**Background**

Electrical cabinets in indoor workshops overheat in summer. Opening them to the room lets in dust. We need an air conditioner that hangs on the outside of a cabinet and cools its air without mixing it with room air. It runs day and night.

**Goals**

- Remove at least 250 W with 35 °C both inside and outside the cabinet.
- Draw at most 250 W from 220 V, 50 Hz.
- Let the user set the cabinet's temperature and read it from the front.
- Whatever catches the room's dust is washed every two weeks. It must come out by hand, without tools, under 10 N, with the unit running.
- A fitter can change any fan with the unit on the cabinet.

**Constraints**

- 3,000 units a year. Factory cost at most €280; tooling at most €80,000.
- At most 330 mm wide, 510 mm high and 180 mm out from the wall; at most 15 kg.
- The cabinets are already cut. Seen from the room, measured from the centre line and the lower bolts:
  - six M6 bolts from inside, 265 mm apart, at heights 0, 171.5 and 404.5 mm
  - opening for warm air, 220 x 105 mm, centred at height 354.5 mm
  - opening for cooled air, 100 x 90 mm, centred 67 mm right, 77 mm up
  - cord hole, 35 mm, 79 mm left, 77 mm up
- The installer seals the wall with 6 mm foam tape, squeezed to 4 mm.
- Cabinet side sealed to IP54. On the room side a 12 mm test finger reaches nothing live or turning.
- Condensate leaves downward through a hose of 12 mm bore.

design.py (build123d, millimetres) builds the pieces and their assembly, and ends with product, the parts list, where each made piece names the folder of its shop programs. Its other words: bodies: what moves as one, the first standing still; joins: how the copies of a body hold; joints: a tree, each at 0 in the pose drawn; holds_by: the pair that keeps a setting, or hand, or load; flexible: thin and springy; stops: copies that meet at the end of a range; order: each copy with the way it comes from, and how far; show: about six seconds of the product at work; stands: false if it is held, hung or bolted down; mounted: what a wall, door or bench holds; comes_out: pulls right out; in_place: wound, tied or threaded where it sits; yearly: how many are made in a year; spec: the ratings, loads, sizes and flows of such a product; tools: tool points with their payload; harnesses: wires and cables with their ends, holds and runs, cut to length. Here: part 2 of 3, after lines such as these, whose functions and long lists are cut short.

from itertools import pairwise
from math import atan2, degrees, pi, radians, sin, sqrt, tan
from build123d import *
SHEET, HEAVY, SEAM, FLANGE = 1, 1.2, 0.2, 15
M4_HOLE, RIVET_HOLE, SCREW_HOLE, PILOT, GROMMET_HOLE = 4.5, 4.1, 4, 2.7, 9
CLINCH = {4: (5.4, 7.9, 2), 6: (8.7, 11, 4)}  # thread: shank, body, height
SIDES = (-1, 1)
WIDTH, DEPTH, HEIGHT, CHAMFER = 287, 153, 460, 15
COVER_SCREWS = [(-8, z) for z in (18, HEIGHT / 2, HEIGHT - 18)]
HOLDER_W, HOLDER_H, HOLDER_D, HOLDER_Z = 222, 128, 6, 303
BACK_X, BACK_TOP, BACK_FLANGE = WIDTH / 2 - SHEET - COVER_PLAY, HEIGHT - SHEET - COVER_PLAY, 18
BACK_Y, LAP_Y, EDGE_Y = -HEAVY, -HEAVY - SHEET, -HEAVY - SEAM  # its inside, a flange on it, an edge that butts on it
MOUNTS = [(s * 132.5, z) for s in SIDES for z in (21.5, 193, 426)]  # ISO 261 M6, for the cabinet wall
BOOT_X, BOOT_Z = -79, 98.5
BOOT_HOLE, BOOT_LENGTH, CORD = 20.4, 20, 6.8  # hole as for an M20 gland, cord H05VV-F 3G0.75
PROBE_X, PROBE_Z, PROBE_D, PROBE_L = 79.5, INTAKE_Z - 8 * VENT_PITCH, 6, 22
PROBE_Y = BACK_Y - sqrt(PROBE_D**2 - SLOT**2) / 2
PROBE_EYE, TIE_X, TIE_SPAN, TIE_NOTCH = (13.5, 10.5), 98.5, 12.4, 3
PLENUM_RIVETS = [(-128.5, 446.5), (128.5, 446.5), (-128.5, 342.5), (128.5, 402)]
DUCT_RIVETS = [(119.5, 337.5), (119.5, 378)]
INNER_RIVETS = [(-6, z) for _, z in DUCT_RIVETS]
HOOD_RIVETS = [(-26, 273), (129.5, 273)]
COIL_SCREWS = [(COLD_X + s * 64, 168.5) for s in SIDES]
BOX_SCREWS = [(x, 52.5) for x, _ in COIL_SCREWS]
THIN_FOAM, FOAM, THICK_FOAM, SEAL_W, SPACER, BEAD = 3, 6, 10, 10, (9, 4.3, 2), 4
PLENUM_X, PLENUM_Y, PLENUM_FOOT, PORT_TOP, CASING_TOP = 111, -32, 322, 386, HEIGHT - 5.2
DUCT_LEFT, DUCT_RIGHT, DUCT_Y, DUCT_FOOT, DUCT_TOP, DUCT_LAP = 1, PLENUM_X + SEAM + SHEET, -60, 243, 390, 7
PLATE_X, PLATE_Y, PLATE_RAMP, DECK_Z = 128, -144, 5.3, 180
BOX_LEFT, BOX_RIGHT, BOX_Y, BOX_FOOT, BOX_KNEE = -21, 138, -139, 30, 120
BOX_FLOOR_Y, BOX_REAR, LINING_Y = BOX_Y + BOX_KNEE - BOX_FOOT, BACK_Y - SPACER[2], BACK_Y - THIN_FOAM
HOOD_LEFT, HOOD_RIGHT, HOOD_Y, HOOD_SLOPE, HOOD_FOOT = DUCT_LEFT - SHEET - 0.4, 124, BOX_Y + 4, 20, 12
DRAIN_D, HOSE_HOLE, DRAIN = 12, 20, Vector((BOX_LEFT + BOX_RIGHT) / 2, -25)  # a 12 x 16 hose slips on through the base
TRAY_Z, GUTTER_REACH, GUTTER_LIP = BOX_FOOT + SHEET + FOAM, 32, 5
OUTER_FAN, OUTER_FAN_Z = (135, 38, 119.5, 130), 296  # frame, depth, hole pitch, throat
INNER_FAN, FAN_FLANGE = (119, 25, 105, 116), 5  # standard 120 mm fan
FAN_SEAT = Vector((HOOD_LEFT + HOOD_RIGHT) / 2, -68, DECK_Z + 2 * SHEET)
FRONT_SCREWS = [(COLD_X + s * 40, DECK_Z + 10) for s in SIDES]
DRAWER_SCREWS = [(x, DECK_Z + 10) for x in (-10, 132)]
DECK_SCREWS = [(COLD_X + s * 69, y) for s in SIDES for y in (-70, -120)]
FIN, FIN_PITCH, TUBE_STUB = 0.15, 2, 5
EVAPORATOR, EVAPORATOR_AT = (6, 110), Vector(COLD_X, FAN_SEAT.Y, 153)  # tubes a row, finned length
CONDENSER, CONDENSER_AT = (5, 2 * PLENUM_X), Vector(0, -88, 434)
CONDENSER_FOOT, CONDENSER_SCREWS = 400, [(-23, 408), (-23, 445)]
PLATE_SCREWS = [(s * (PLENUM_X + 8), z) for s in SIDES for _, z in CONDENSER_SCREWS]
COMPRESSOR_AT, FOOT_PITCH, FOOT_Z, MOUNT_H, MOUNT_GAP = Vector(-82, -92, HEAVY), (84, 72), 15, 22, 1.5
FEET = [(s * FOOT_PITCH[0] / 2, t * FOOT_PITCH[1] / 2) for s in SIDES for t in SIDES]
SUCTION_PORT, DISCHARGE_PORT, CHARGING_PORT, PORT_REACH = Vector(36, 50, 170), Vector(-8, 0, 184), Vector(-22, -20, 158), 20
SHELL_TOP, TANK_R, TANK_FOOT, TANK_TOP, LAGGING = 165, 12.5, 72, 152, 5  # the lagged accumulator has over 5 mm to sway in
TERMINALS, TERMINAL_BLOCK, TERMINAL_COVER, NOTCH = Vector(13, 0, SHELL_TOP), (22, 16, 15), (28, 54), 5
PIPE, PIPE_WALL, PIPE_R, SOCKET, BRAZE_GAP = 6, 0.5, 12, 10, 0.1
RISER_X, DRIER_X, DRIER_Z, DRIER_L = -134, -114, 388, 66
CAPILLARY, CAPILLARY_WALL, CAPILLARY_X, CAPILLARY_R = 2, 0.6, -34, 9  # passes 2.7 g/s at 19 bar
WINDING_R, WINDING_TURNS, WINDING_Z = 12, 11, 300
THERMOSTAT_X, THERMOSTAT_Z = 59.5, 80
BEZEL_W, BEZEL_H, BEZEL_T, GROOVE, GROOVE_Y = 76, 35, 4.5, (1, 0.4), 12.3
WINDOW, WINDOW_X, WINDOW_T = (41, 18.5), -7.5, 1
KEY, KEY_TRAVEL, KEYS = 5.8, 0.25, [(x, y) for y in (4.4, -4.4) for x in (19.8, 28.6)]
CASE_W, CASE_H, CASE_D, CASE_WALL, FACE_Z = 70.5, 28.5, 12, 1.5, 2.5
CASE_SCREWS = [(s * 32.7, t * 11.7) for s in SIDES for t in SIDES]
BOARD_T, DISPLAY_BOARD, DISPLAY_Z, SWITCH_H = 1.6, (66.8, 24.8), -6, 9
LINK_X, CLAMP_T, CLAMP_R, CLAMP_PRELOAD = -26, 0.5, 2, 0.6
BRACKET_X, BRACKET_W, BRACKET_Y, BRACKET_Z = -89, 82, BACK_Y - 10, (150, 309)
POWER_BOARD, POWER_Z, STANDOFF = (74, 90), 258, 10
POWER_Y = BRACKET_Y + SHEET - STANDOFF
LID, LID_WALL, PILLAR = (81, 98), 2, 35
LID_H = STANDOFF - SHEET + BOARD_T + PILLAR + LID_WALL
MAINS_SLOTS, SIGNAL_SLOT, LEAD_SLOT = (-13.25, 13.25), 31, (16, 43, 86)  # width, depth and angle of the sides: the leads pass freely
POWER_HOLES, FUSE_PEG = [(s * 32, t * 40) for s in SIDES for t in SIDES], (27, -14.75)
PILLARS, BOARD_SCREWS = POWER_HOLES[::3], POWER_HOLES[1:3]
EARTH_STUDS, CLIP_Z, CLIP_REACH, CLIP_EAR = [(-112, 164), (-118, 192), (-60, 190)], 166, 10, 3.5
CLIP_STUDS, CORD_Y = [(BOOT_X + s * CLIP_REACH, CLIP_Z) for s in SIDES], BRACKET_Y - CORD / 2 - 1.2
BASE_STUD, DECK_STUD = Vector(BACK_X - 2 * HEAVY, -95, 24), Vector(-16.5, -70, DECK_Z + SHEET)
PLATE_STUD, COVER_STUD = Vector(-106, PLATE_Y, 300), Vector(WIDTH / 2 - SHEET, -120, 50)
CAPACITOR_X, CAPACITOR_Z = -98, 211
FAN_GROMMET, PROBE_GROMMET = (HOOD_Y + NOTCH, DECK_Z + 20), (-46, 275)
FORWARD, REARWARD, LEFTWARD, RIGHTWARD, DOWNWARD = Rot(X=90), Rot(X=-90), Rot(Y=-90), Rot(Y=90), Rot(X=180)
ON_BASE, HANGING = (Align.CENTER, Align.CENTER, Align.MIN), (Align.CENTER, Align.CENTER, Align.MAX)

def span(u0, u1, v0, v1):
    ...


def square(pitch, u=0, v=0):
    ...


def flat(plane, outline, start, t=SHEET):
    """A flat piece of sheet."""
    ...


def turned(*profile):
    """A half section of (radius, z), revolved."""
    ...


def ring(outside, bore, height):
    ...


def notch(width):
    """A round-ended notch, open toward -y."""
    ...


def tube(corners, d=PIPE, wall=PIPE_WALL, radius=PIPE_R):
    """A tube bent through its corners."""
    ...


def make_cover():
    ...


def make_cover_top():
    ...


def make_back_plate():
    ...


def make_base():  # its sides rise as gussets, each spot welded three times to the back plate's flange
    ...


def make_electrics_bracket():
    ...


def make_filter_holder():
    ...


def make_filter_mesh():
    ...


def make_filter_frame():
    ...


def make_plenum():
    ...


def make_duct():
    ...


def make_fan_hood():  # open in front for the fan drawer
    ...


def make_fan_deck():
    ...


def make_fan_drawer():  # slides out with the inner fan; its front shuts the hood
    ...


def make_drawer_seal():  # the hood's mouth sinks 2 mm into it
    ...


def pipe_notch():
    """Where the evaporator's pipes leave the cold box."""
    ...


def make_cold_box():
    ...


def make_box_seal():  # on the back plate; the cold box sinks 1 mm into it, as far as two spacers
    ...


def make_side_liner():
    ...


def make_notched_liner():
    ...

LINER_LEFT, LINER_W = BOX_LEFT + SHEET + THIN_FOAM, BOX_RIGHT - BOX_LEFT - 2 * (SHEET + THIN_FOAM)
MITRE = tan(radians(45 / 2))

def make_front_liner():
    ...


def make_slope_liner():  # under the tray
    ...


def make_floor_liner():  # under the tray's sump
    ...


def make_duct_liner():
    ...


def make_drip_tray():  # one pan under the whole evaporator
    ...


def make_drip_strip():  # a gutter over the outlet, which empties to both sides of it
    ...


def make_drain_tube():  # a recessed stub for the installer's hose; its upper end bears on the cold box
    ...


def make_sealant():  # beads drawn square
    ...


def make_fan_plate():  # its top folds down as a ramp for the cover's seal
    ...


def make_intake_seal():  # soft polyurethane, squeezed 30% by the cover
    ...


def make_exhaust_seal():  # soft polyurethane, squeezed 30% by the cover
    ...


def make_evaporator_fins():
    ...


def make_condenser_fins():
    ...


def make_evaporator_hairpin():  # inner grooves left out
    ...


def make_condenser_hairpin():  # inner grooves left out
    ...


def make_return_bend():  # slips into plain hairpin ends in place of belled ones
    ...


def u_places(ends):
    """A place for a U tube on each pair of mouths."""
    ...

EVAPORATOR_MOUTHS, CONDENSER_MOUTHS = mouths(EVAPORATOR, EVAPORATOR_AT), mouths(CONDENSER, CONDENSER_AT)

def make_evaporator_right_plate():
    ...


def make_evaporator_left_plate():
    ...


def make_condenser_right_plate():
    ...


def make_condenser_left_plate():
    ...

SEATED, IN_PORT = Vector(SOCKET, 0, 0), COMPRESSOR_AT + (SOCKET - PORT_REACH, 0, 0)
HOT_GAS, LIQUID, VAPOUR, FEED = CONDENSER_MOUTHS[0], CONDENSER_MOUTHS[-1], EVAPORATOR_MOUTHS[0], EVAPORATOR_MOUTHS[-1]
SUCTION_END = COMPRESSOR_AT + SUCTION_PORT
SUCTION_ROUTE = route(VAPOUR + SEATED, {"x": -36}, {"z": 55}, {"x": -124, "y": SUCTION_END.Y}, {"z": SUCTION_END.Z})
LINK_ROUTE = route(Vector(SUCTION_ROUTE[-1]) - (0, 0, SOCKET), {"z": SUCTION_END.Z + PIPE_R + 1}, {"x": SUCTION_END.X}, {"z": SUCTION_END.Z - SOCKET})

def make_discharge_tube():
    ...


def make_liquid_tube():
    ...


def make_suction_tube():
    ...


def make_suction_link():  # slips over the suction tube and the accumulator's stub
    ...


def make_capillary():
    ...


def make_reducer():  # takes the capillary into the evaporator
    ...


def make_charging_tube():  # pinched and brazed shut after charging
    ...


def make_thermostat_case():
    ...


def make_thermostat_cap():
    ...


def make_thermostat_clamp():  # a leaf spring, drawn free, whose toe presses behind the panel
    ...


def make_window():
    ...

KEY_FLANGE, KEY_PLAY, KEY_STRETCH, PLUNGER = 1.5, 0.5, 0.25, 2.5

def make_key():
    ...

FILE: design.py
def make_display_board():
    with BuildPart() as part:
        with BuildSketch() as outline:
            Rectangle(*DISPLAY_BOARD)
            with Locations(CASE_SCREWS):
                Rectangle(5.2, 5.2, mode=Mode.SUBTRACT)
            fillet(outline.vertices(), 1)
        extrude(amount=BOARD_T)
    return part.part


def make_power_board():
    with BuildPart() as part:
        with BuildSketch():
            RectangleRounded(*POWER_BOARD, 2)
        extrude(amount=BOARD_T)
        with Locations(POWER_HOLES):
            Hole(1.6)
        with Locations(FUSE_PEG):
            Hole(1.35)
    return part.part


def lid_form(inset):
    """The board cover's outside (inset 0) or inside."""
    with BuildPart() as part:
        with BuildSketch():
            Rectangle(LID[0] - 2 * inset, LID[1] - 2 * inset)
        extrude(amount=LID_H - inset, taper=1)
        fillet(part.edges() - part.edges().group_by(Axis.Z)[0], 3 - inset)
    return part.part


def lead_slots():
    with BuildPart() as part:
        for plane, places in ((Plane.XZ, MAINS_SLOTS), (Plane.YZ, [SIGNAL_SLOT])):
            with BuildSketch(plane), Locations([(u, 0) for u in places]):
                Trapezoid(*LEAD_SLOT, align=(Align.CENTER, Align.MIN))
            extrude(amount=LID[1])
    return part.part


def make_board_cover():  # keeps the room air off the power board; mains leads leave downward, signal leads at the side
    with BuildPart() as part:
        add(lid_form(0))
        add([lid_form(LID_WALL), lead_slots()], mode=Mode.SUBTRACT)
        with Locations(PILLARS):
            Hole(1.7)
    return part.part


# ---- Bought units and standard parts

def make_compressor():
    tank = Vector(SUCTION_PORT.X, SUCTION_PORT.Y)
    socket = turned((0, 0), (2.5, 0), (2.5, PORT_REACH - SOCKET), (PIPE / 2 + BRAZE_GAP, PORT_REACH - SOCKET), (PIPE / 2 + BRAZE_GAP, PORT_REACH), (0, PORT_REACH))
    with BuildPart() as part:
        add(turned(*span(0, 44, 7, SHELL_TOP)))
        with Locations(tank):
            add(turned(*span(0, TANK_R, TANK_FOOT, TANK_TOP)))
        fillet(part.edges().filter_by(GeomType.CIRCLE), 7)
        add(tube([tank + (0, 0, 80), tank + (0, 0, 52), tank / 2 + (0, 0, 52)], 10, 1))
        with BuildSketch(Plane.XY.offset(FOOT_Z)):
            for foot in FEET[2:]:
                SlotCenterPoint((0, 0), foot, 22)
            with Locations(FEET):
                Circle(7, mode=Mode.SUBTRACT)
        extrude(amount=2.5)
        with Locations(TERMINALS):
            Box(*TERMINAL_BLOCK, align=ON_BASE)
            add(make_stud(4, TERMINAL_BLOCK[2] + 7))
        with Locations(tank):
            add(turned(*span(PIPE / 2 - PIPE_WALL, PIPE / 2, TANK_TOP, SUCTION_PORT.Z)))
        with Locations(DISCHARGE_PORT):
            add(turned(*span(0, 5, -22, 6)))
        with Locations(Pos(DISCHARGE_PORT) * LEFTWARD, Pos(CHARGING_PORT)):
            add(turned(*span(0, 4, 2, PORT_REACH)))
            add(socket, mode=Mode.SUBTRACT)
    return part.part


def make_terminal_cover():
    with BuildPart() as part:
        with BuildSketch():
            RectangleRounded(*TERMINAL_COVER, 6)
        extrude(amount=TERMINAL_BLOCK[2] + SHEET)
        offset(amount=-SHEET, openings=part.faces().sort_by(Axis.Z)[0])
        with BuildSketch(Plane.XZ), Locations((0, NOTCH)):
            add(notch(GROMMET_HOLE))
        extrude(amount=TERMINAL_COVER[1], both=True, mode=Mode.SUBTRACT)
        Hole(M4_HOLE / 2)
    return part.part


def make_accumulator_sleeve():  # the suction link passes through its slit; slit and ends are then glued shut
    with BuildPart() as part:
        add(turned(*span(TANK_R, TANK_R + LAGGING, TANK_FOOT - LAGGING, TANK_TOP + LAGGING)))
        Box(2 * TANK_R, 1, SHELL_TOP, align=(Align.MAX, Align.CENTER, Align.MIN), mode=Mode.SUBTRACT)
    return part.part


def make_rubber_mount():  # only its foot touches the sleeve, so that it can shear
    return turned((3.6, 0), (10, 0), (10, FOOT_Z), (7, FOOT_Z), (7, FOOT_Z + 2.5), (8.5, FOOT_Z + 2.5), (7, MOUNT_H), (5, MOUNT_H), (5, 3), (3.6, 2))


SLEEVE_D, SLEEVE_WALL, SLEEVE_L = 7, 0.8, MOUNT_H + MOUNT_GAP
MOUNT_WASHER = (15, 5.3, 1.2)  # wider than the foot's hole, and clear of the shell when the mount bears on its sleeve


def make_mount_sleeve():
    return ring(SLEEVE_D, SLEEVE_D - 2 * SLEEVE_WALL, SLEEVE_L)


def make_drier():
    inlet, outlet, end = PIPE / 2 + BRAZE_GAP, CAPILLARY / 2 + BRAZE_GAP, DRIER_L
    return turned((inlet, 0), (4, 0), (4, 9), (8, 16), (8, end - 16), (2, end - 7), (2, end), (outlet, end), (outlet, end - 8),
                  (7.3, end - 17), (7.3, 17), (2.5, SOCKET + 1), (2.5, SOCKET), (inlet, SOCKET))


def make_suction_sleeve():
    corners = [(BOX_LEFT - 2, VAPOUR.Y, VAPOUR.Z), *SUCTION_ROUTE[1:-1], *LINK_ROUTE[1:-1], (SUCTION_END.X, SUCTION_END.Y, HEAVY + TANK_TOP)]
    return tube(corners, PIPE + 2 * LAGGING, LAGGING)


def make_putty():
    with BuildPart() as part:
        add(pipe_notch())
        split(bisect_by=Plane.XZ.offset(-LINING_Y))
        for mouth, d in ((VAPOUR, PIPE), (FEED, CAPILLARY)):
            with Locations(Plane.YZ), Locations((mouth.Y, mouth.Z)):
                Hole(d / 2)
    return part.part


def make_damper():  # the capillary's winding is pressed into it
    return flat(Plane.XY, span(CAPILLARY_X + 2 * WINDING_R - 1, DUCT_LEFT, LIQUID.Y, FEED.Y), WINDING_Z - 8, 16)


def make_fan_frame(size, depth, pitch, throat):
    """Air enters at z = 0 and leaves over the struts."""
    with BuildPart() as part:
        with BuildSketch(Plane.XY, Plane.XY.offset(depth - FAN_FLANGE)):
            RectangleRounded(size, size, 6)
        extrude(amount=FAN_FLANGE)
        Cylinder(throat / 2 + 1.2, depth, align=ON_BASE)
        Hole(throat / 2)
        with Locations(square(pitch)):
            Hole(2.15)
        with BuildSketch(Plane.XY.offset(depth)):
            Circle(25)
            for angle in (45, -45):
                Rectangle(throat + 2, 5, rotation=angle)
        extrude(amount=-3)
        add(turned(*span(0, 6, 6, depth)))
    return part.part


def make_fan_rotor(size, depth, pitch, throat):  # blades drawn flat
    with BuildPart() as part:
        with PolarLocations(throat / 4 + 6, 7), Locations((0, 0, depth / 2 - 1)):
            Box(throat / 2 - 12, 1.3 * (depth - 6), 1.5, rotation=(40, 0, 0))
        Cylinder(throat / 2 - 1.5, depth, align=ON_BASE, mode=Mode.INTERSECT)
        add(turned(*span(0, 25, 2, depth - 4)))
        add(turned(*span(0, 6.04, 5.9, depth)), mode=Mode.SUBTRACT)
    return part.part


GUARD_WIRE, GUARD_RINGS = 1.2, range(66, 20, -5)  # gaps under 4 mm, as ISO 13857 asks so near the blades


def make_finger_guard():  # wires drawn square
    with BuildPart() as part:
        with BuildSketch():
            for r in GUARD_RINGS:
                Circle(r + GUARD_WIRE / 2)
                Circle(r - GUARD_WIRE / 2, mode=Mode.SUBTRACT)
            Circle(17)
            for angle in (45, -45):
                Rectangle(OUTER_FAN[2] * sqrt(2), GUARD_WIRE, rotation=angle)
            with Locations(square(OUTER_FAN[2])):
                Circle(4.2)
                Circle(M4_HOLE / 2, mode=Mode.SUBTRACT)
        extrude(amount=GUARD_WIRE)
    return part.part


def make_capacitor():
    with BuildPart() as part:
        add(flat(Plane.XZ, span(-14, 14, 7, 45), 0, -20))
        add(flat(Plane.XZ, span(-5, 5, -5, 7), 0, -3))
        with Locations(Plane.XZ):
            Hole(SCREW_HOLE / 2)
    return part.part


def make_probe():
    with BuildPart() as part:
        Cylinder(PROBE_D / 2, PROBE_L, align=ON_BASE)
        fillet(part.edges().sort_by(Axis.Z)[0], 2)
    return part.part


def make_probe_tie():  # without its head
    z, front = TIE_SPAN / 2, PROBE_Y - PROBE_D / 2
    with BuildPart() as part:
        with BuildSketch(Plane.YZ):
            loop = Polygon((0, -z), (0, z), (BACK_Y, z), (front, 1.5), (front, -1.5), (BACK_Y, -z), align=None)
            offset(amount=1)
            add(loop, mode=Mode.SUBTRACT)
        extrude(amount=1.25, both=True)
    return part.part


def make_cord_boot():  # drawn free; the cord stretches its bore
    bore, neck = CORD / 2 - 0.3, BOOT_HOLE / 2
    return turned((bore, BOOT_LENGTH), (5.5, BOOT_LENGTH), (6.5, 9), (14.5, 1.5), (14.5, 0), (neck, 0), (neck, -HEAVY),
                  (neck + 1, -HEAVY), (neck - 0.5, -4), (8, -4), (8, 1), (bore, 8))


def make_grommet():
    r = GROMMET_HOLE / 2
    return turned((2.5, -1.5), (r + 1, -1.5), (r + 1, 0), (r, 0), (r, SHEET), (r + 1, SHEET), (r, SHEET + 1.5), (2.5, SHEET + 1.5))


def make_lead_grommet():  # slides into a notch and grips two wires
    with BuildPart() as part:
        extrude(notch(GROMMET_HOLE), SHEET)
        with BuildSketch(Plane.XY.offset(-1.2), Plane.XY.offset(SHEET)):
            add(notch(GROMMET_HOLE + 3))
        extrude(amount=1.2)
        Hole(1.5)
    return part.part


def make_pillar():
    with BuildPart() as part:
        with BuildSketch():
            RegularPolygon(2.5, 6, major_radius=False)
        extrude(amount=PILLAR)
        Cylinder(1.5, 6, align=HANGING)
        with Locations((0, 0, PILLAR)):
            Hole(1.5, 7)
    return part.part


def make_cord_clip():  # squeezes the cord 12%; saddle and seat are drawn as one
    with BuildPart() as part:
        with BuildSketch(Plane.XZ):
            Polygon(*span(-CLIP_REACH - 5, CLIP_REACH + 5, 0, CLIP_EAR), align=None)
            with Locations((0, BRACKET_Y - CORD_Y)):
                Circle(CORD / 2 + 1.15)
                Circle(CORD / 2 - 0.4, mode=Mode.SUBTRACT)
        extrude(amount=5, both=True)
        with GridLocations(2 * CLIP_REACH, 0, 2, 1):
            Hole(M4_HOLE / 2)
    return part.part


def make_switch():
    with BuildPart() as part:
        Box(4.5, 4.5, 3, align=ON_BASE)
        add(turned(*span(0, PLUNGER / 2 + 0.05, 1 - KEY_TRAVEL, 3)), mode=Mode.SUBTRACT)
    return part.part


def make_plunger():
    return turned(*span(0, PLUNGER / 2, 1, SWITCH_H))


def make_screw(d, length, head, height, pointed=False):
    """Pan head with a cross recess."""
    point, tip = (0.8 * d, 0.1 * d) if pointed else (0.12 * d, 0.39 * d)
    with BuildPart() as part:
        with BuildSketch(Plane.XZ):
            with BuildLine():
                Polyline((0.3 * head, height), (0, height), (0, -length), (tip, -length), (d / 2, point - length), (d / 2, 0), (head / 2, 0), (head / 2, 0.45 * height))
                RadiusArc((0.3 * head, height), (head / 2, 0.45 * height), 0.3 * head)
            make_face()
        revolve(axis=Axis.Z)
        with Locations((0, 0, height)), PolarLocations(0, 2, angular_range=180):
            Box(d, d / 4, height / 2, align=HANGING, mode=Mode.SUBTRACT)
    return part.part


def make_nut(d, flats, height, collar=0):
    with BuildPart() as part:
        with BuildSketch():
            RegularPolygon(flats / 2, 6, major_radius=False)
        extrude(amount=height)
        Cylinder(0.45 * flats, height + collar, align=ON_BASE)
        Hole(d / 2)
    return part.part


def make_clinch_nut(d):
    shank, body, height = CLINCH[d]
    return turned((d / 2, -0.9), (shank / 2, -0.9), (shank / 2, 0), (body / 2, 0), (body / 2, height), (d / 2, height))


def make_stud(d, length):
    return turned((0, 0), (d / 2, 0), (d / 2, length - 0.5), (d / 2 - 0.5, length), (0, length))


def make_weld_stud():
    return turned((0, 0), (2.75, 0), (2.75, 0.8), (2, 0.8), (2, 8), (0, 8))


def make_rivet(grip, tail):
    """A 4 mm blind rivet, as set."""
    return turned((1.1, 1.3), (2.6, 1.1), (4, 0.3), (4, 0), (2, 0), (2, -grip), (2.8, -grip), (2.8, -grip - 1.5), (1.8, -grip - tail), (0, -grip - tail), (0, -grip), (1.1, -grip))


if __name__ == "__main__":
    m4x8, m4x14, m3x6 = make_screw(4, 8, 8, 3.1), make_screw(4, 14, 8, 3.1), make_screw(3, 6, 5.6, 2.4)
    sheet_screw, case_screw = make_screw(3.5, 9.5, 6.6, 2.9, True), make_screw(2.2, 9.5, 4.2, 1.8, True)
    clinch_m4, clinch_m6, nut_m4, lock_nut = make_clinch_nut(4), make_clinch_nut(6), make_nut(4, 7, 3.2), make_nut(5, 8, 4.7, 1.5)
    back_rivet, duct_rivet = make_rivet(HEAVY + SHEET, 3.5), make_rivet(2 * SHEET, 5.5)
    evaporator_hairpin, condenser_hairpin, return_bend = make_evaporator_hairpin(), make_condenser_hairpin(), make_return_bend()
    key, switch, plunger, clamp = make_key(), make_switch(), make_plunger(), make_thermostat_clamp()
    mount, sleeve, lead_grommet, pillar = make_rubber_mount(), make_mount_sleeve(), make_lead_grommet(), make_pillar()
    thermostat = Pos(THERMOSTAT_X, -DEPTH, THERMOSTAT_Z) * FORWARD
    air_filter = Pos(0, -DEPTH - 0.5, HOLDER_Z + SHEET / 2) * FORWARD
    fan_seat, outer_fan = Pos(FAN_SEAT), Pos(0, PLATE_Y, OUTER_FAN_Z) * REARWARD
    inner_fan = fan_seat * Pos(Z=INNER_FAN[1]) * DOWNWARD
    power = Pos(BRACKET_X, POWER_Y, POWER_Z) * FORWARD
    feet, terminals = [Pos(COMPRESSOR_AT + p) for p in FEET], Pos(COMPRESSOR_AT + TERMINALS)
    earths = [Pos(x, BRACKET_Y, z) * FORWARD for x, z in EARTH_STUDS] + [Pos(BASE_STUD) * LEFTWARD, Pos(DECK_STUD), Pos(PLATE_STUD) * REARWARD]
    cover_earth, clip_studs = Pos(COVER_STUD) * LEFTWARD, [Pos(x, BRACKET_Y, z) * FORWARD for x, z in CLIP_STUDS]
    nut_seats = [*earths, cover_earth * Pos(Z=0.8), *[fan_seat * Pos(x, y, FAN_FLANGE) for x, y in square(INNER_FAN[2])],
                 *[outer_fan * Pos(x, y, FAN_FLANGE) for x, y in square(OUTER_FAN[2])], *[stud * Pos(Z=CLIP_EAR) for stud in clip_studs],
                 terminals * Pos(Z=TERMINAL_BLOCK[2] + SHEET)]
    assembly = Compound(children=[
        Pos() * make_back_plate(),  # Back plate-1
        Pos() * make_base(),  # Base-1
        Pos() * make_electrics_bracket(),  # Electrics bracket-1
        Pos() * make_cover(),  # Cover-1
        Pos(Z=HEIGHT - SHEET) * make_cover_top(),  # Cover top-1
        Pos(0, -DEPTH, HOLDER_Z) * make_filter_holder(),  # Filter holder-1
        air_filter * make_filter_frame(),  # Filter frame-1
        air_filter * make_filter_mesh(),  # Filter mesh-1
        *[Pos(x, BACK_Y, z) * FORWARD * clinch_m6 for x, z in MOUNTS],  # Mounting nut
        *[Pos(s * (BACK_X - HEAVY), y, z) * Rot(Y=-90 * s) * clinch_m4 for s in SIDES for y, z in COVER_SCREWS],  # Clinch nut
        *[Pos(x, y, z) * FORWARD * clinch_m4 for y, places in ((LAP_Y - SHEET, COIL_SCREWS), (BOX_REAR - SHEET, BOX_SCREWS)) for x, z in places],  # Clinch nut
        *[Pos(x, BOX_Y, z) * REARWARD * clinch_m4 for x, z in FRONT_SCREWS],  # Clinch nut
        *[Pos(s * WIDTH / 2, y, z) * Rot(Y=90 * s) * m4x8 for s in SIDES for y, z in COVER_SCREWS],  # Casing screw
        *[Pos(x, 0, z) * REARWARD * m4x8 for x, z in COIL_SCREWS + BOX_SCREWS],  # Casing screw
        *[Pos(x, BOX_Y - 2 * SHEET, z) * FORWARD * m4x8 for x, z in FRONT_SCREWS],  # Casing screw
        Pos() * make_plenum(),  # Plenum-1
        Pos() * make_duct(),  # Duct-1
        Pos(DUCT_LEFT + BEAD, DUCT_Y + SHEET, DUCT_TOP - BEAD) * REARWARD * make_duct_liner(),  # Duct liner-1
        Pos() * make_fan_hood(),  # Fan hood-1
        Pos() * make_fan_deck(),  # Fan deck-1
        Pos() * make_fan_drawer(),  # Fan drawer-1
        Pos(Y=BOX_Y + FOAM) * FORWARD * make_drawer_seal(),  # Drawer seal-1
        Pos() * make_sealant(),  # Sealant-1
        *[Pos(x, 0, z) * REARWARD * back_rivet for x, z in PLENUM_RIVETS + DUCT_RIVETS + HOOD_RIVETS],  # Back rivet
        *[Pos(x, PLENUM_Y + SHEET, z) * REARWARD * duct_rivet for x, z in INNER_RIVETS],  # Duct rivet
        Pos() * make_cold_box(),  # Cold box-1
        Pos(Y=BACK_Y) * FORWARD * make_box_seal(),  # Box seal-1
        *[Pos(x, BACK_Y, z) * FORWARD * ring(*SPACER) for x, z in BOX_SCREWS],  # Spacer
        Pos(X=BOX_LEFT + SHEET) * make_notched_liner(),  # Notched liner-1
        Pos(X=LINER_LEFT + LINER_W) * make_side_liner(),  # Side liner-1
        Pos(LINER_LEFT, BOX_Y + SHEET, DECK_Z) * REARWARD * make_front_liner(),  # Front liner-1
        Pos(LINER_LEFT, BOX_FLOOR_Y + SHEET * MITRE, BOX_FOOT + SHEET) * Rot(X=-45) * make_slope_liner(),  # Slope liner-1
        Pos(Z=BOX_FOOT + SHEET) * make_floor_liner(),  # Floor liner-1
        Pos(DRAIN.X, DRAIN.Y, TRAY_Z) * Rot(Z=90) * make_drip_tray(),  # Drip tray-1
        Pos() * make_drip_strip(),  # Drip strip-1
        Pos(DRAIN) * make_drain_tube(),  # Drain tube-1
        Pos(X=BOX_LEFT) * make_putty(),  # Putty-1
        inner_fan * make_fan_frame(*INNER_FAN),  # Inner fan-1
        inner_fan * make_fan_rotor(*INNER_FAN),  # Inner rotor-1
        Pos() * make_fan_plate(),  # Fan plate-1
        outer_fan * make_fan_frame(*OUTER_FAN),  # Outer fan-1
        outer_fan * make_fan_rotor(*OUTER_FAN),  # Outer rotor-1
        outer_fan * Pos(Z=-SHEET - GUARD_WIRE) * make_finger_guard(),  # Finger guard-1
        *[fan_seat * Pos(x, y, -SHEET) * make_stud(4, 12) for x, y in square(INNER_FAN[2])],  # Fan stud
        *[outer_fan * Pos(x, y, -SHEET - GUARD_WIRE) * DOWNWARD * m4x14 for x, y in square(OUTER_FAN[2])],  # Fan screw
        Pos(0, SHEET - DEPTH, OUTER_FAN_Z) * REARWARD * make_intake_seal(),  # Intake seal-1
        Pos(0, CONDENSER_AT.Y + 2.5, HEIGHT - SHEET - FOAM) * make_exhaust_seal(),  # Exhaust seal-1
        Pos(EVAPORATOR_AT) * Plane.YZ.offset((FIN_PITCH - EVAPORATOR[1]) / 2).location * make_evaporator_fins(),  # Evaporator fins-1
        Pos(EVAPORATOR_AT) * make_evaporator_left_plate(),  # Evaporator left plate-1
        Pos(EVAPORATOR_AT) * make_evaporator_right_plate(),  # Evaporator right plate-1
        *[place * evaporator_hairpin for place in u_places(EVAPORATOR_MOUTHS)],  # Evaporator hairpin
        Pos(CONDENSER_AT) * Plane.YZ.offset((FIN_PITCH - CONDENSER[1]) / 2).location * make_condenser_fins(),  # Condenser fins-1
        Pos(CONDENSER_AT) * make_condenser_left_plate(),  # Condenser left plate-1
        Pos(CONDENSER_AT) * make_condenser_right_plate(),  # Condenser right plate-1
        *[place * condenser_hairpin for place in u_places(CONDENSER_MOUTHS)],  # Condenser hairpin
        *[place * Pos(SEATED) * Rot(Z=180) * return_bend for place in u_places(EVAPORATOR_MOUTHS[1:]) + u_places(CONDENSER_MOUTHS[1:])],  # Return bend
        *[Pos(s * (PLENUM_X + SHEET), y, z) * Rot(Y=90 * s) * sheet_screw for s in SIDES for y, z in CONDENSER_SCREWS],  # Sheet screw
        *[Pos(x, y, DECK_Z + 2 * SHEET) * sheet_screw for x, y in DECK_SCREWS],  # Sheet screw
        *[Pos(x, PLATE_Y - SHEET, z) * FORWARD * sheet_screw for x, z in PLATE_SCREWS],  # Sheet screw
        *[Pos(x, BOX_Y - SHEET, z) * FORWARD * sheet_screw for x, z in DRAWER_SCREWS],  # Sheet screw
        Pos(CAPACITOR_X, PLATE_Y + 3, CAPACITOR_Z) * REARWARD * sheet_screw,  # Sheet screw
        Pos(COMPRESSOR_AT) * make_compressor(),  # Compressor-1
        terminals * make_terminal_cover(),  # Terminal cover-1
        *[terminals * Rot(Z=angle) * Pos(0, TERMINAL_COVER[1] / 2, NOTCH) * FORWARD * lead_grommet for angle in (0, 180)],  # Lead grommet
        Pos(HOOD_LEFT, *FAN_GROMMET) * RIGHTWARD * lead_grommet,  # Lead grommet
        Pos(COMPRESSOR_AT + (SUCTION_PORT.X, SUCTION_PORT.Y)) * make_accumulator_sleeve(),  # Accumulator sleeve-1
        *[foot * Pos(Z=-HEAVY) * make_stud(5, 35) for foot in feet],  # Mount stud
        *[foot * mount for foot in feet],  # Rubber mount
        *[foot * sleeve for foot in feet],  # Mount sleeve
        *[foot * Pos(Z=SLEEVE_L) * ring(*MOUNT_WASHER) for foot in feet],  # Mount washer
        *[foot * Pos(Z=SLEEVE_L + MOUNT_WASHER[2]) * lock_nut for foot in feet],  # Lock nut
        Pos() * make_discharge_tube(),  # Discharge tube-1
        Pos() * make_liquid_tube(),  # Liquid tube-1
        Pos(DRIER_X, LIQUID.Y, DRIER_Z) * RIGHTWARD * make_drier(),  # Drier-1
        Pos() * make_capillary(),  # Capillary-1
        Pos() * make_damper(),  # Damper-1
        Pos(FEED) * RIGHTWARD * make_reducer(),  # Reducer-1
        Pos() * make_suction_tube(),  # Suction tube-1
        Pos() * make_suction_link(),  # Suction link-1
        Pos() * make_suction_sleeve(),  # Suction sleeve-1
        Pos(COMPRESSOR_AT + CHARGING_PORT) * Pos(Z=PORT_REACH - SOCKET) * make_charging_tube(),  # Charging tube-1
        thermostat * make_thermostat_case(),  # Thermostat case-1
        thermostat * Pos(WINDOW_X, 0, BEZEL_T - WINDOW_T) * make_window(),  # Window-1
        thermostat * Pos(Z=DISPLAY_Z - BOARD_T) * make_display_board(),  # Display board-1
        *[thermostat * Pos(x, y, FACE_Z - KEY_PLAY) * key for x, y in KEYS],  # Key
        *[thermostat * Pos(x, y, DISPLAY_Z) * switch for x, y in KEYS],  # Switch
        *[thermostat * Pos(x, y, DISPLAY_Z) * plunger for x, y in KEYS],  # Plunger
        thermostat * Pos(Z=-CASE_D) * make_thermostat_cap(),  # Thermostat cap-1
        *[thermostat * Rot(Z=angle) * clamp for angle in (0, 180)],  # Thermostat clamp
        *[thermostat * Pos(x, y, -CASE_D - CASE_WALL - CLAMP_T) * DOWNWARD * case_screw for x, y in CASE_SCREWS],  # Thermostat screw
        power * make_power_board(),  # Power board-1
        *[power * Pos(x, y, -STANDOFF) * ring(4.2, 3, STANDOFF) for x, y in POWER_HOLES],  # Standoff
        *[power * Pos(x, y, BOARD_T) * m3x6 for x, y in BOARD_SCREWS],  # Board screw
        *[power * Pos(x, y, BOARD_T) * pillar for x, y in PILLARS],  # Pillar
        power * Pos(Z=SHEET - STANDOFF) * make_board_cover(),  # Board cover-1
        *[power * Pos(x, y, BOARD_T + PILLAR + LID_WALL) * m3x6 for x, y in PILLARS],  # Board screw
        Pos(CAPACITOR_X, PLATE_Y, CAPACITOR_Z) * make_capacitor(),  # Capacitor-1
        *[place * Pos(Z=-SHEET) * make_stud(4, 10) for place in earths],  # Earth stud
        cover_earth * make_weld_stud(),  # Cover earth stud-1
        *[place * ring(8, 4.3, 1) for place in nut_seats],  # Toothed washer
        *[place * Pos(Z=1.8 if i <= len(earths) else 1) * nut_m4 for i, place in enumerate(nut_seats)],  # Nut
        Pos(BOOT_X, BRACKET_Y, CLIP_Z) * FORWARD * make_cord_clip(),  # Cord clip-1
        *[place * Pos(Z=-SHEET) * make_stud(4, 10) for place in clip_studs],  # Clip stud
        Pos(BOOT_X, 0, BOOT_Z) * REARWARD * make_cord_boot(),  # Cord boot-1
        Pos(DUCT_LEFT, *PROBE_GROMMET) * RIGHTWARD * make_grommet(),  # Grommet-1
        Pos(PROBE_X, PROBE_Y, PROBE_Z) * RIGHTWARD * make_probe(),  # Probe-1
        Pos(TIE_X, 0, PROBE_Z) * make_probe_tie(),  # Probe tie-1
    ])


def copies(name, last, first=1):
    return [f"{name}-{i}" for i in range(first, last + 1)]


def made(material, finish, *names):
    return {name: {"folder": name.lower().replace(" ", "_"), "material": material, "finish": finish} for name in names}


def bought(name, material, finish, grams, **more):
    return {"bought": name, "material": material, "finish": finish, "grams": grams, **more}


def thread(male, d, pitch, start, length):
    return {"male": male, "d": d, "pitch": pitch, "from": list(start), "to": list(Vector(start) + (0, 0, length))}


def fan(place, name, grams):
    return {f"{place} fan": bought(name, "aluminium", "black paint", grams),
            f"{place} rotor": bought(name, "PBT", "black plastic", grams // 4)}


def put(names, way=None, travel=0):
    step = {"put": [names] if isinstance(names, str) else names}
    return step | {"from": way, "travel": travel} if way else step


UP, DOWN, LEFT, RIGHT, FRONT, REAR = [0, 0, 1], [0, 0, -1], [-1, 0, 0], [1, 0, 0], [0, -1, 0], [0, 1, 0]
HAIRPINS = {"Evaporator": copies("Evaporator hairpin", EVAPORATOR[0]), "Condenser": copies("Condenser hairpin", CONDENSER[0])}
BENDS = {"Evaporator": copies("Return bend", 5), "Condenser": copies("Return bend", 9, 6)}
MOUNTING_NUTS = copies("Mounting nut", len(MOUNTS))
BRACKET_STUDS = copies("Standoff", 4) + copies("Earth stud", 3) + copies("Clip stud", 2)
KEY_NUMBERS = range(1, len(KEYS) + 1)
TACT_SWITCH = "tact switch 4.5 x 4.5 x 9, 12 V 50 mA, 1.6 N"


def lacing(coil):
    return [put(f"{coil} fins-1"), put(f"@{coil} left plate", LEFT, 30), put(f"@{coil} right plate", RIGHT, 30),
            put(HAIRPINS[coil], RIGHT, 260), put(BENDS[coil], LEFT, 30)]


def nuts(last, first, way, travel=10):
    return [put(copies(name, last, first), way, travel) for name in ("Toothed washer", "Nut")]


def socket(ref, **more):
    return {"board": "Power board-1", "ref": ref, **more}


def end(on, by, at, out, **more):
    return {"on": on, "by": by, "at": list(at), "out": out, **more}


def earth_ring(number, out):
    x, z = EARTH_STUDS[number - 1]
    return end(f"Earth stud-{number}", "ring M4", (x, BRACKET_Y - 1, z), out, row=FRONT)


def motor_tabs(side):
    return end("Compressor-1", "flag 6.3", COMPRESSOR_AT + TERMINALS + (0, side * TERMINAL_BLOCK[1] / 2, NOTCH), [0, side, 0], row=RIGHT, pitch=11)


def motor_grip(number, side):
    """The terminal cover's grommet takes the lead's weight off the tabs."""
    return {"grip": {"by": f"Lead grommet-{number}", "at": list(COMPRESSOR_AT + TERMINALS + (0, side * (TERMINAL_COVER[1] - SHEET) / 2, NOTCH)), "along": REAR}}


def sealed(grommet, *at, **more):
    """Sealant in a grommet holds the lead and shuts the hole."""
    return {"seal": {"by": "glue", "on": grommet, "at": list(at), "along": RIGHT, **more}}


def lashed(y, d, **more):
    """Harness tape, wrapped crosswise round the upper pillar, relieves the plug, and aims the lead at the middle of the board cover's slot."""
    x, z = PILLARS[1]
    way = Vector(RIGHT).rotate(Axis.Y, 25)
    at = Vector(BRACKET_X + x, y, POWER_Z + z) + way.rotate(Axis.Y, 90) * (3 + d / 2)
    return {"pillar": {"by": "tape", "on": "Pillar-2", "at": list(at), "along": list(way), **more}}


def lead(name, after, a, b, way, wires, holds=None, **cover):
    """A harness without branches, wired pin to pin."""
    return {"name": name, "after": after, "ends": {"a": a, "b": b}, "holds": holds or {}, "runs": [{"via": ["a", *way, "b"], **cover}],
            "wires": [[net, f"a.{pin}", f"b.{pin}", *wire] for pin, (net, *wire) in enumerate(wires, 1)]}


HARNESSES = [
    {"name": "Mains cord", "after": "Cord clip-1",  # it goes on for 2 m to its plug
     "ends": {"supply": {"by": "open", "at": [BOOT_X, BOOT_LENGTH, BOOT_Z], "out": FRONT}, "mains": socket("J1", out=DOWN), "earth": earth_ring(1, [1, 0, 1]),
              "jacket": {"by": "strip", "at": [BOOT_X, CORD_Y, CLIP_Z + 11], "along": UP}},
     "holds": {"clip": {"by": "Cord clip-1", "at": [BOOT_X, CORD_Y, CLIP_Z], "along": UP}},
     "runs": [["supply", 105, [BOOT_X, -3, BOOT_Z], [BOOT_X, -26, BOOT_Z + 25], "clip", 11, "jacket"], ["jacket", 39, "mains"], ["jacket", 58, [-90, -20, 192], "earth"]],
     "cables": [{"kind": "3x0.75 mains cable", "d": CORD, "from": "supply", "to": "jacket",
                 "cores": [["L", "1", "1", "brown", 1], ["N", "2", "2", "blue", 1], ["PE", "3", "3", "green-yellow", 0]]}],
     "wires": [["L", "jacket.1", "mains.2", "0.75 mm2 brown", 1], ["N", "jacket.2", "mains.1", "0.75 mm2 blue", 1], ["PE", "jacket.3", "earth.1", "0.75 mm2 green-yellow"]]},
    lead("Compressor lead", "Lead grommet-1", socket("J2", out=DOWN), motor_tabs(1), [80, [-98, -36, 199], [-72, -54, 196], "grip", 15],
         [("L_COOL", "0.75 mm2 red silicone", 0.8), ("N", "0.75 mm2 blue silicone", 0.8)], motor_grip(1, 1)),
    {"name": "Compressor and deck earth", "after": "Cord clip-1",
     "ends": {"stud": earth_ring(3, [1, 0, 1]), "shell": end("Compressor-1", "spade 6.3", COMPRESSOR_AT + (33, 6, SHELL_TOP), UP),
              "deck": end("Earth stud-5", "ring M4", DECK_STUD + (0, 0, 1), REAR, row=UP)},
     "runs": [["stud", 90, [-48, -25, 202], [-52, -45, 200], [-50, -72, 198], "shell"], ["stud", 85, [-40, -12, 204], [-24, -18, 200], [-17, -40, 188], "deck"]],
     "wires": [["PE", "stud.1", f"{to}.1", "0.75 mm2 green-yellow silicone"] for to in ("shell", "deck")]},

    lead("Inner fan lead", "Cord clip-1", socket("J4", keyed="white housing"), end("Inner fan-1", "lead", FAN_SEAT + (-31.7, -50, 16), [-2, -1, 0], row=UP),
         [165, [-78, -50, 226], [-76, -46, 210], [-71, -56, 201], [-45, -105, 200], [-20, -128, 200], "seal", 35],
         [("N", "0.5 mm2 blue", 0.1), ("L_FUSED", "0.5 mm2 brown", 0.1)], sealed("Lead grommet-3", HOOD_LEFT, *FAN_GROMMET)),
    lead("Probe lead", "Probe tie-1", socket("J5", fitted_in_place=True, after="Power board-1"),  # threaded before the duct is riveted on
         end("Probe-1", "lead", (PROBE_X + PROBE_L, PROBE_Y, PROBE_Z), RIGHT, row=UP), [19, "pillar", 68, [-25, -42, 277], "seal", 155, [90, -18, 326], [106, -11, 338]],
         [("NTC", "AWG26 black", 0.001), ("GND", "AWG26 black", 0.001)], lashed(-36, 2, after="Pillar-2") | sealed("Grommet-1", DUCT_LEFT, *PROBE_GROMMET, after="@intake"), cover="bonded"),
    lead("Outer fan lead", "Cord clip-1", socket("J3", keyed="red housing"),
         end("Outer fan-1", "spade 2.8", (-OUTER_FAN[0] / 2, -108.5, 250), LEFT, row=UP, pitch=8, after="@outer fan"),
         [142, [-102, -50, 226], [-102, -46, 210], [-104, -56, 201], [-106, -80, 215], [-100, -104, 246]], [("L_COOL", "0.5 mm2 red", 0.12), ("N", "0.5 mm2 blue", 0.12)]),
    lead("Capacitor lead", "Lead grommet-2", end("Capacitor-1", "spade 6.3", (CAPACITOR_X, PLATE_Y + 20, CAPACITOR_Z + 15), REAR, row=RIGHT, pitch=11, after="@outer fan"), motor_tabs(-1),
         [95, [-92, -100, 212], [-78, -118, 194], [-69, -131, 181], "grip", 15], [("START", "0.75 mm2 yellow silicone", 0.4), ("N", "0.75 mm2 blue silicone", 0.4)], motor_grip(2, -1)),
    lead("Fan plate earth", "@outer fan", earth_ring(2, [-1, 0, 1]), end("Earth stud-6", "ring M4", PLATE_STUD + (0, 1, 0), DOWN, row=REAR),
         [180, [-130, -24, 202], [-124, -60, 203], [-118, -95, 240], [-108, -125, 270]], [("PE", "0.75 mm2 green-yellow silicone")]),
    lead("Cover earth", "@outer fan", end("Earth stud-4", "ring M4", BASE_STUD - (1, 0, 0), REAR, row=LEFT), end("Cover earth stud-1", "ring M4", COVER_STUD - (1.8, 0, 0), UP, row=LEFT),
         [220, [120, -68, 18], [80, -80, 10], [70, -110, 15], [100, -115, 40], [122, -115, 70]], [("PE", "0.75 mm2 green-yellow")]),
    lead("Thermostat link", "Cord clip-1", socket("J6"), {"board": "Display board-1", "ref": "J1"},
         [40, "pillar", 123, [-30, -50, 275], "hood", 105, [-26, -100, 184], "box", 240, [-12, -118, 40], [15, -95, 20], [33, -100, 55]],
         [("+5V", "AWG26 red", 0.05), ("RELAY", "AWG26 yellow", 0.08), ("GND", "AWG26 black", 0.05), ("NTC", "AWG26 white", 0.001)],
         {**lashed(-44, 3), "hood": {"by": "tape", "on": "Fan hood-1", "at": [HOOD_LEFT - 2.3, -88, 220], "along": DOWN},
          "box": {"by": "tape", "on": "Cold box-1", "at": [BOX_LEFT - 2.3, -120, 135], "along": DOWN}}, cover="sleeve"),
]

product = {
    "name": "Enclosure air conditioner, 300 W",
    "yearly": 3000,
    "pieces": {
        **made("steel DC01", "white paint", "Cover", "Cover top", "Filter holder", "Back plate", "Base", "Electrics bracket"),
        **made("galvanised steel DX51D", "zinc steel", "Plenum", "Duct", "Fan hood", "Fan deck", "Fan drawer", "Cold box", "Fan plate", "Drip strip",
               "Evaporator left plate", "Evaporator right plate", "Condenser left plate", "Condenser right plate"),
        **made("aluminium 3003-H14", "aluminium", "Evaporator fins", "Condenser fins"),
        **made("copper", "copper", "Evaporator hairpin", "Condenser hairpin", "Return bend", "Discharge tube", "Liquid tube",
               "Suction tube", "Suction link", "Charging tube", "Capillary", "Reducer"),
        **made("foam", "black foam", "Duct liner", "Side liner", "Notched liner", "Front liner", "Slope liner", "Floor liner",
               "Box seal", "Drawer seal", "Intake seal", "Exhaust seal"),  # closed-cell, but polyurethane in the cover
        **made("PP", "black plastic", "Filter frame"),
        **made("fabric", "dark grey fabric", "Filter mesh"),  # open woven mesh drawn as a sheet
        **made("ABS", "black plastic", "Drip tray"),
        **made("PVC", "grey plastic", "Drain tube"),
        **made("mild steel S235", "zinc steel", "Mount sleeve"),
        **made("ABS V0", "#3a3a3a plastic", "Thermostat case", "Thermostat cap", "Board cover"),
        **made("TPE", "#666666 plastic", "Key"),
        "Thermostat clamp": {"folder": "thermostat_clamp", "material": "stainless spring steel 301", "finish": "stainless steel", "flexible": True},
        **made("acrylic", "clear", "Window"),
        **made("FR4", "green", "Power board"),
        **made("FR4", "black", "Display board"),
        "Compressor": bought("hermetic rotary compressor R-134a 220 V 170 W, with accumulator, PTC starter and thermal overload cutout", "steel", "black paint", 4400,
                             threads=[thread(True, 4, 0.7, TERMINALS + (0, 0, TERMINAL_BLOCK[2]), 7)]),
        "Terminal cover": bought("compressor terminal cover, flame retardant", "PBT", "black plastic", 6),
        "Accumulator sleeve": bought("slit foam pipe insulation 25 x 5", "foam", "black foam", 3),
        "Sealant": bought("neutral-cure silicone sealant", "silicone", "grey rubber", 30),
        "Spacer": bought("spacer washer 4.3 x 9 x 2", "steel", "zinc steel", 0.8),
        "Lead grommet": bought("slide-in rubber grommet 9 x 3", "rubber", "black rubber", 0.4),
        "Pillar": bought("nylon hexagon spacer M3x35, male and female", "PA6", "white plastic", 0.9,
                         threads=[thread(True, 3, 0.5, (0, 0, -6), 6), thread(False, 3, 0.5, (0, 0, PILLAR - 7), 7)]),
        **fan("Inner", "axial fan 120 x 25, 220 V 15 W, 120 m3/h, impedance protected", 260),
        **fan("Outer", "axial fan 135 x 38, 220 V 23 W, 160 m3/h, impedance protected", 460),
        "Finger guard": bought("wire finger guard 135 mm", "steel", "zinc steel", 35),
        "Drier": bought("spun copper filter drier 16 x 66, sockets 6 and 2", "copper", "copper", 25),
        "Suction sleeve": bought("slit foam pipe insulation 6 x 5", "foam", "black foam", 5),
        "Putty": bought("sealing putty", "rubber", "grey rubber", 7),
        "Damper": bought("self-adhesive butyl damping block 12 x 16 x 30", "rubber", "black rubber", 9),
        "Rubber mount": bought("compressor mounting grommet 20 x 22", "rubber", "black rubber", 6),
        "Capacitor": bought("motor run capacitor CBB61 5 uF 450 V, with tabs", "PBT", "black plastic", 30),
        "Probe": bought("NTC temperature sensor 10 k, 6 x 22, with leads", "PVC", "black plastic", 2),
        "Probe tie": bought("cable tie 2.5", "PA6", "white plastic", 0.3, flexible=True),
        "Cord boot": bought("rubber cone grommet M20", "rubber", "black rubber", 5),
        "Grommet": bought("rubber grommet 9 x 5", "rubber", "black rubber", 0.4),
        "Cord clip": bought("nylon cord grip, ribbed saddle clamp, holes at 20", "PA6", "white plastic", 1.2),
        "Switch": bought(TACT_SWITCH, "PA6", "black plastic", 0.2),
        "Plunger": bought(TACT_SWITCH, "PA6", "black plastic", 0.05),
        "Back rivet": bought("blind rivet ISO 15977 4x6, white head", "aluminium", "white paint", 0.4, set=True),
        "Duct rivet": bought("closed-end blind rivet ISO 15973 4x8", "aluminium", "aluminium", 0.5, set=True),
        "Mount washer": bought("large washer DIN 9021 5.3 x 15 x 1.2", "steel", "zinc steel", 1.5),
        "Toothed washer": bought("toothed lock washer 4.3 x 8", "steel", "zinc steel", 0.2),
        "Cover earth stud": bought("weld stud M4x8", "steel", "steel", 0.9, threads=[thread(True, 4, 0.7, (0, 0, 0.8), 7.2)]),
        "Casing screw": {"bought": "ISO7045 M4x8"},  # with a locking patch, as have the board screws
        "Fan screw": {"bought": "ISO7045 M4x14"},
        "Board screw": {"bought": "ISO7045 M3x6"},
        "Sheet screw": {"bought": "TAPPING 3.5x9.5"},
        "Thermostat screw": {"bought": "TAPPING 2.2x9.5"},
        "Mounting nut": {"bought": "CLINCH M6", "finish": "white paint"},
        "Clinch nut": {"bought": "CLINCH M4"},
        "Mount stud": {"bought": "STUD M5x35"},
        "Fan stud": {"bought": "STUD M4x12"},
        "Earth stud": {"bought": "STUD M4x10"},
        "Clip stud": {"bought": "STUD M4x10"},
        "Standoff": {"bought": "STANDOFF M3x10"},
        "Lock nut": {"bought": "ISO7040 M5"},
        "Nut": {"bought": "ISO4032 M4"},
    },
    "bodies": {"chassis": ["Back plate-1"], "filter": ["Filter frame-1", "Filter mesh-1"], "inner rotor": ["Inner rotor-1"],
               "outer rotor": ["Outer rotor-1"], **{f"key {i}": [f"Key-{i}", f"Plunger-{i}"] for i in KEY_NUMBERS}},
    "joins": [
        ["Base-1", "Back plate-1", "weld"], ["Electrics bracket-1", "Back plate-1", "weld"],  # spot welds
        ["Cover top-1", "Cover-1", "weld"], ["Cover earth stud-1", "Cover-1", "weld"],  # TIG seam, dressed; stud weld
        # Nuts, studs and standoffs clinch themselves into the sheet by a knurl and an undercut
        *[[nut, "Back plate-1", "press"] for nut in MOUNTING_NUTS + copies("Clinch nut", 6)],
        *[[nut, sheet, "press"] for nut, sheet in zip(copies("Clinch nut", 10, 7), ["Evaporator left plate-1", "Evaporator right plate-1", "Cold box-1", "Cold box-1"])],
        *[[stud, "Base-1", "press"] for stud in copies("Mount stud", 4)],
        *[[fastener, "Fan drawer-1", "press"] for fastener in copies("Fan stud", 4) + copies("Clinch nut", 12, 11)],
        *[[stud, "Electrics bracket-1", "press"] for stud in BRACKET_STUDS],
        ["Earth stud-4", "Base-1", "press"], ["Earth stud-5", "Fan deck-1", "press"], ["Earth stud-6", "Fan plate-1", "press"],
        *[[hairpin, f"{coil} {piece}-1", "crimp"] for coil in HAIRPINS for hairpin in HAIRPINS[coil] for piece in ("fins", "left plate", "right plate")],  # expanded from inside
        *[[bend, hairpin, "solder"] for coil in BENDS for i, bend in enumerate(BENDS[coil]) for hairpin in HAIRPINS[coil][i:i + 2]],  # torch brazed, as is the pipework
        ["Discharge tube-1", "Compressor-1", "solder"], ["Discharge tube-1", HAIRPINS["Condenser"][0], "solder"],
        ["Liquid tube-1", HAIRPINS["Condenser"][-1], "solder"], ["Liquid tube-1", "Drier-1", "solder"],
        ["Capillary-1", "Drier-1", "solder"], ["Capillary-1", "Reducer-1", "solder"], ["Reducer-1", HAIRPINS["Evaporator"][-1], "solder"],
        ["Suction tube-1", HAIRPINS["Evaporator"][0], "solder"], ["Suction link-1", "Suction tube-1", "solder"],
        ["Suction link-1", "Compressor-1", "solder"], ["Charging tube-1", "Compressor-1", "solder"],
        *[[f"{piece}-1", "Cold box-1", "glue"] for piece in ("Side liner", "Notched liner", "Front liner", "Slope liner", "Floor liner", "Putty")],
        *[["Sealant-1", f"{piece}-1", "glue"] for piece in ("Back plate", "Plenum", "Duct", "Fan hood", "Fan deck", "Cold box")],
        ["Drip tray-1", "Floor liner-1", "glue"], ["Drip tray-1", "Slope liner-1", "glue"], ["Accumulator sleeve-1", "Compressor-1", "glue"],
        ["Box seal-1", "Back plate-1", "glue"], ["Drawer seal-1", "Fan drawer-1", "glue"],
        ["Duct liner-1", "Duct-1", "glue"], ["Intake seal-1", "Cover-1", "glue"], ["Exhaust seal-1", "Cover top-1", "glue"],
        ["Suction sleeve-1", "Suction tube-1", "glue"], ["Drain tube-1", "Drip tray-1", "glue"], ["Window-1", "Thermostat case-1", "glue"],
        ["Damper-1", "Duct-1", "glue"], ["Drip strip-1", "Back plate-1", "glue"],  # the screwed gutter is bedded in sealant, so that no water runs behind it
        ["Filter frame-1", "Filter mesh-1", "overmould"], ["Filter holder-1", "Cover-1", "rests"],  # hangs on its four hooks
        ["Probe tie-1", "Probe-1", "tie"], ["Probe tie-1", "Back plate-1", "tie"],
        *[[f"Switch-{i}", "Display board-1", "solder"] for i in KEY_NUMBERS],
        *[[f"Key-{i}", f"Plunger-{i}", "press"] for i in KEY_NUMBERS],  # stretched on, and captive behind the face
    ],
    "joints": [
        {"name": "filter", "type": "slide", "on": "chassis", "moves": "filter", "at": [0, -DEPTH - 2, HOLDER_Z], "axis": UP, "range": [0, HOLDER_H], "comes_out": True, "holds_by": "hand"},  # its weight keeps it down
        {"name": "inner fan", "type": "hinge", "on": "chassis", "moves": "inner rotor", "at": list(FAN_SEAT + (0, 0, INNER_FAN[1] / 2)), "axis": UP},
        {"name": "outer fan", "type": "hinge", "on": "chassis", "moves": "outer rotor", "at": [0, PLATE_Y + 20, OUTER_FAN_Z], "axis": FRONT},
        *[{"name": f"key {i}", "type": "slide", "on": "chassis", "moves": f"key {i}", "at": [THERMOSTAT_X + x, -DEPTH, THERMOSTAT_Z + z], "axis": REAR, "range": [0, KEY_TRAVEL]}
          for i, (x, z) in enumerate(KEYS, 1)],
    ],
    "stops": [
        {"joint": "filter", "at": 0, "between": ["Filter frame-1", "Filter holder-1"]},
        *[{"joint": f"key {i}", "at": KEY_TRAVEL, "between": [f"Plunger-{i}", f"Switch-{i}"]} for i in KEY_NUMBERS],
    ],
    "harnesses": HARNESSES,
    "order": [
        put("Back plate-1"), put(copies("Clinch nut", 3), RIGHT, 10), put(copies("Clinch nut", 6, 4), LEFT, 10), put(MOUNTING_NUTS, FRONT, 30),
        {"group": "base", "steps": [put("Base-1"), put(copies("Mount stud", 4), DOWN, 40), put("Earth stud-4", RIGHT, 15)]},
        {"group": "bracket", "steps": [put("Electrics bracket-1"), put(BRACKET_STUDS, REAR, 25)]},
        put("@base", FRONT, 30), put("@bracket", FRONT, 30),  # then coated, with threads and earth seats masked
        put("Probe-1", FRONT, 30), {"put": ["Probe tie-1"], "in_place": "tied"},
        {"group": "intake", "steps": [put("Duct-1"), put("Duct liner-1", REAR, 70), put("Grommet-1", LEFT, 25), put("Plenum-1", REAR, 40), put(copies("Duct rivet", 2), REAR, 45)]},
        put("@intake", FRONT, 30), put(copies("Back rivet", 6), REAR, 15), put("Box seal-1", FRONT, 160), put(copies("Spacer", 2), FRONT, 160), put("Drip strip-1", FRONT, 160),
        {"group": "Evaporator left plate", "steps": [put("Evaporator left plate-1"), put("Clinch nut-7", FRONT, 150)]},
        {"group": "Evaporator right plate", "steps": [put("Evaporator right plate-1"), put("Clinch nut-8", FRONT, 150)]},
        # To spare the paint, the evaporator gets its pipes on the bench; the other sockets are brazed in place, before a heat shield
        {"group": "liquid line", "steps": [put("Drier-1"), put("Capillary-1", RIGHT, 30), put("Reducer-1", RIGHT, 30)]},
        {"group": "evaporator", "steps": [*lacing("Evaporator"), put("@liquid line", LEFT, 30), put("Suction tube-1", LEFT, 30)]},
        put("@evaporator", FRONT, 170), put(copies("Casing screw", 8, 7), REAR, 15),
        {"group": "Condenser left plate", "steps": [put("Condenser left plate-1")]},
        {"group": "Condenser right plate", "steps": [put("Condenser right plate-1")]},
        {"group": "condenser", "steps": lacing("Condenser")},
        put("@condenser", FRONT, 170), put(copies("Sheet screw", 2), LEFT, 50), put(copies("Sheet screw", 4, 3), RIGHT, 50),
        {"group": "compressor", "steps": [put("Compressor-1"), put(copies("Rubber mount", 4), DOWN, 30), put(copies("Mount sleeve", 4), DOWN, 30)]},
        {"put": ["@compressor"], "path": [[0, 0, 36], [0, -170, 0]]},
        *[{"put": [f"{name}-{i}"], "path": [[0, 0, lift], [aside, 0, 0], [0, -170, 0]]}
          for i, (lift, aside) in enumerate([(25, -40), (200, -40), (25, 30), (12, 30)], 1) for name in ("Mount washer", "Lock nut")],
        put("Liquid tube-1", LEFT, 60), put("Discharge tube-1", LEFT, 60), put("Suction link-1", UP, 15),
        put("Charging tube-1", UP, 15),  # 150 g of R-134a go in before it is pinched
        {"put": ["Accumulator sleeve-1"], "path": [[0, 0, 125], [0, -130, 0]]}, {"put": ["Suction sleeve-1"], "in_place": "opened"}, put("Damper-1", FRONT, 160),
        {"group": "deck", "steps": [put("Fan deck-1"), put("Earth stud-5", DOWN, 12), put("Fan hood-1", UP, 40)]},
        put("@deck", FRONT, 170), put(copies("Back rivet", 8, 7), REAR, 15),
        {"put": copies("Sheet screw", 8, 5), "path": [[0, 0, 30], [0, -120, 0]]},
        {"group": "cold box", "steps": [put("Cold box-1"), put(copies("Clinch nut", 10, 9), FRONT, 5), {"put": ["Floor liner-1"], "path": [[0, -5, 8], [0, 0, 200]]},
                                        put(["Side liner-1", "Notched liner-1"], UP, 160), put("Slope liner-1", UP, 160),
                                        {"put": ["Drip tray-1"], "path": [[0, -2.8, 3], [0, 0, 200]]}, put("Front liner-1", UP, 80)]},
        put("@cold box", FRONT, 170), put(copies("Casing screw", 10, 9), REAR, 15), put("Drain tube-1", DOWN, 40),
        {"put": ["Putty-1", "Sealant-1"], "in_place": "poured"},  # the putty is kneaded in, and each bead is run as its piece goes on
        {"group": "inner fan", "steps": [put("Fan drawer-1"), put(copies("Fan stud", 4), DOWN, 15), put(copies("Clinch nut", 12, 11), REAR, 140), put("Drawer seal-1", REAR, 140),
                                         put(["Inner fan-1", "Inner rotor-1"], UP, 40), *nuts(9, 8, UP, 7), *nuts(11, 10, UP, 7)]},
        put("Lead grommet-3", FRONT, 30), put("@inner fan", FRONT, 170), put(copies("Sheet screw", 14, 13), FRONT, 25),
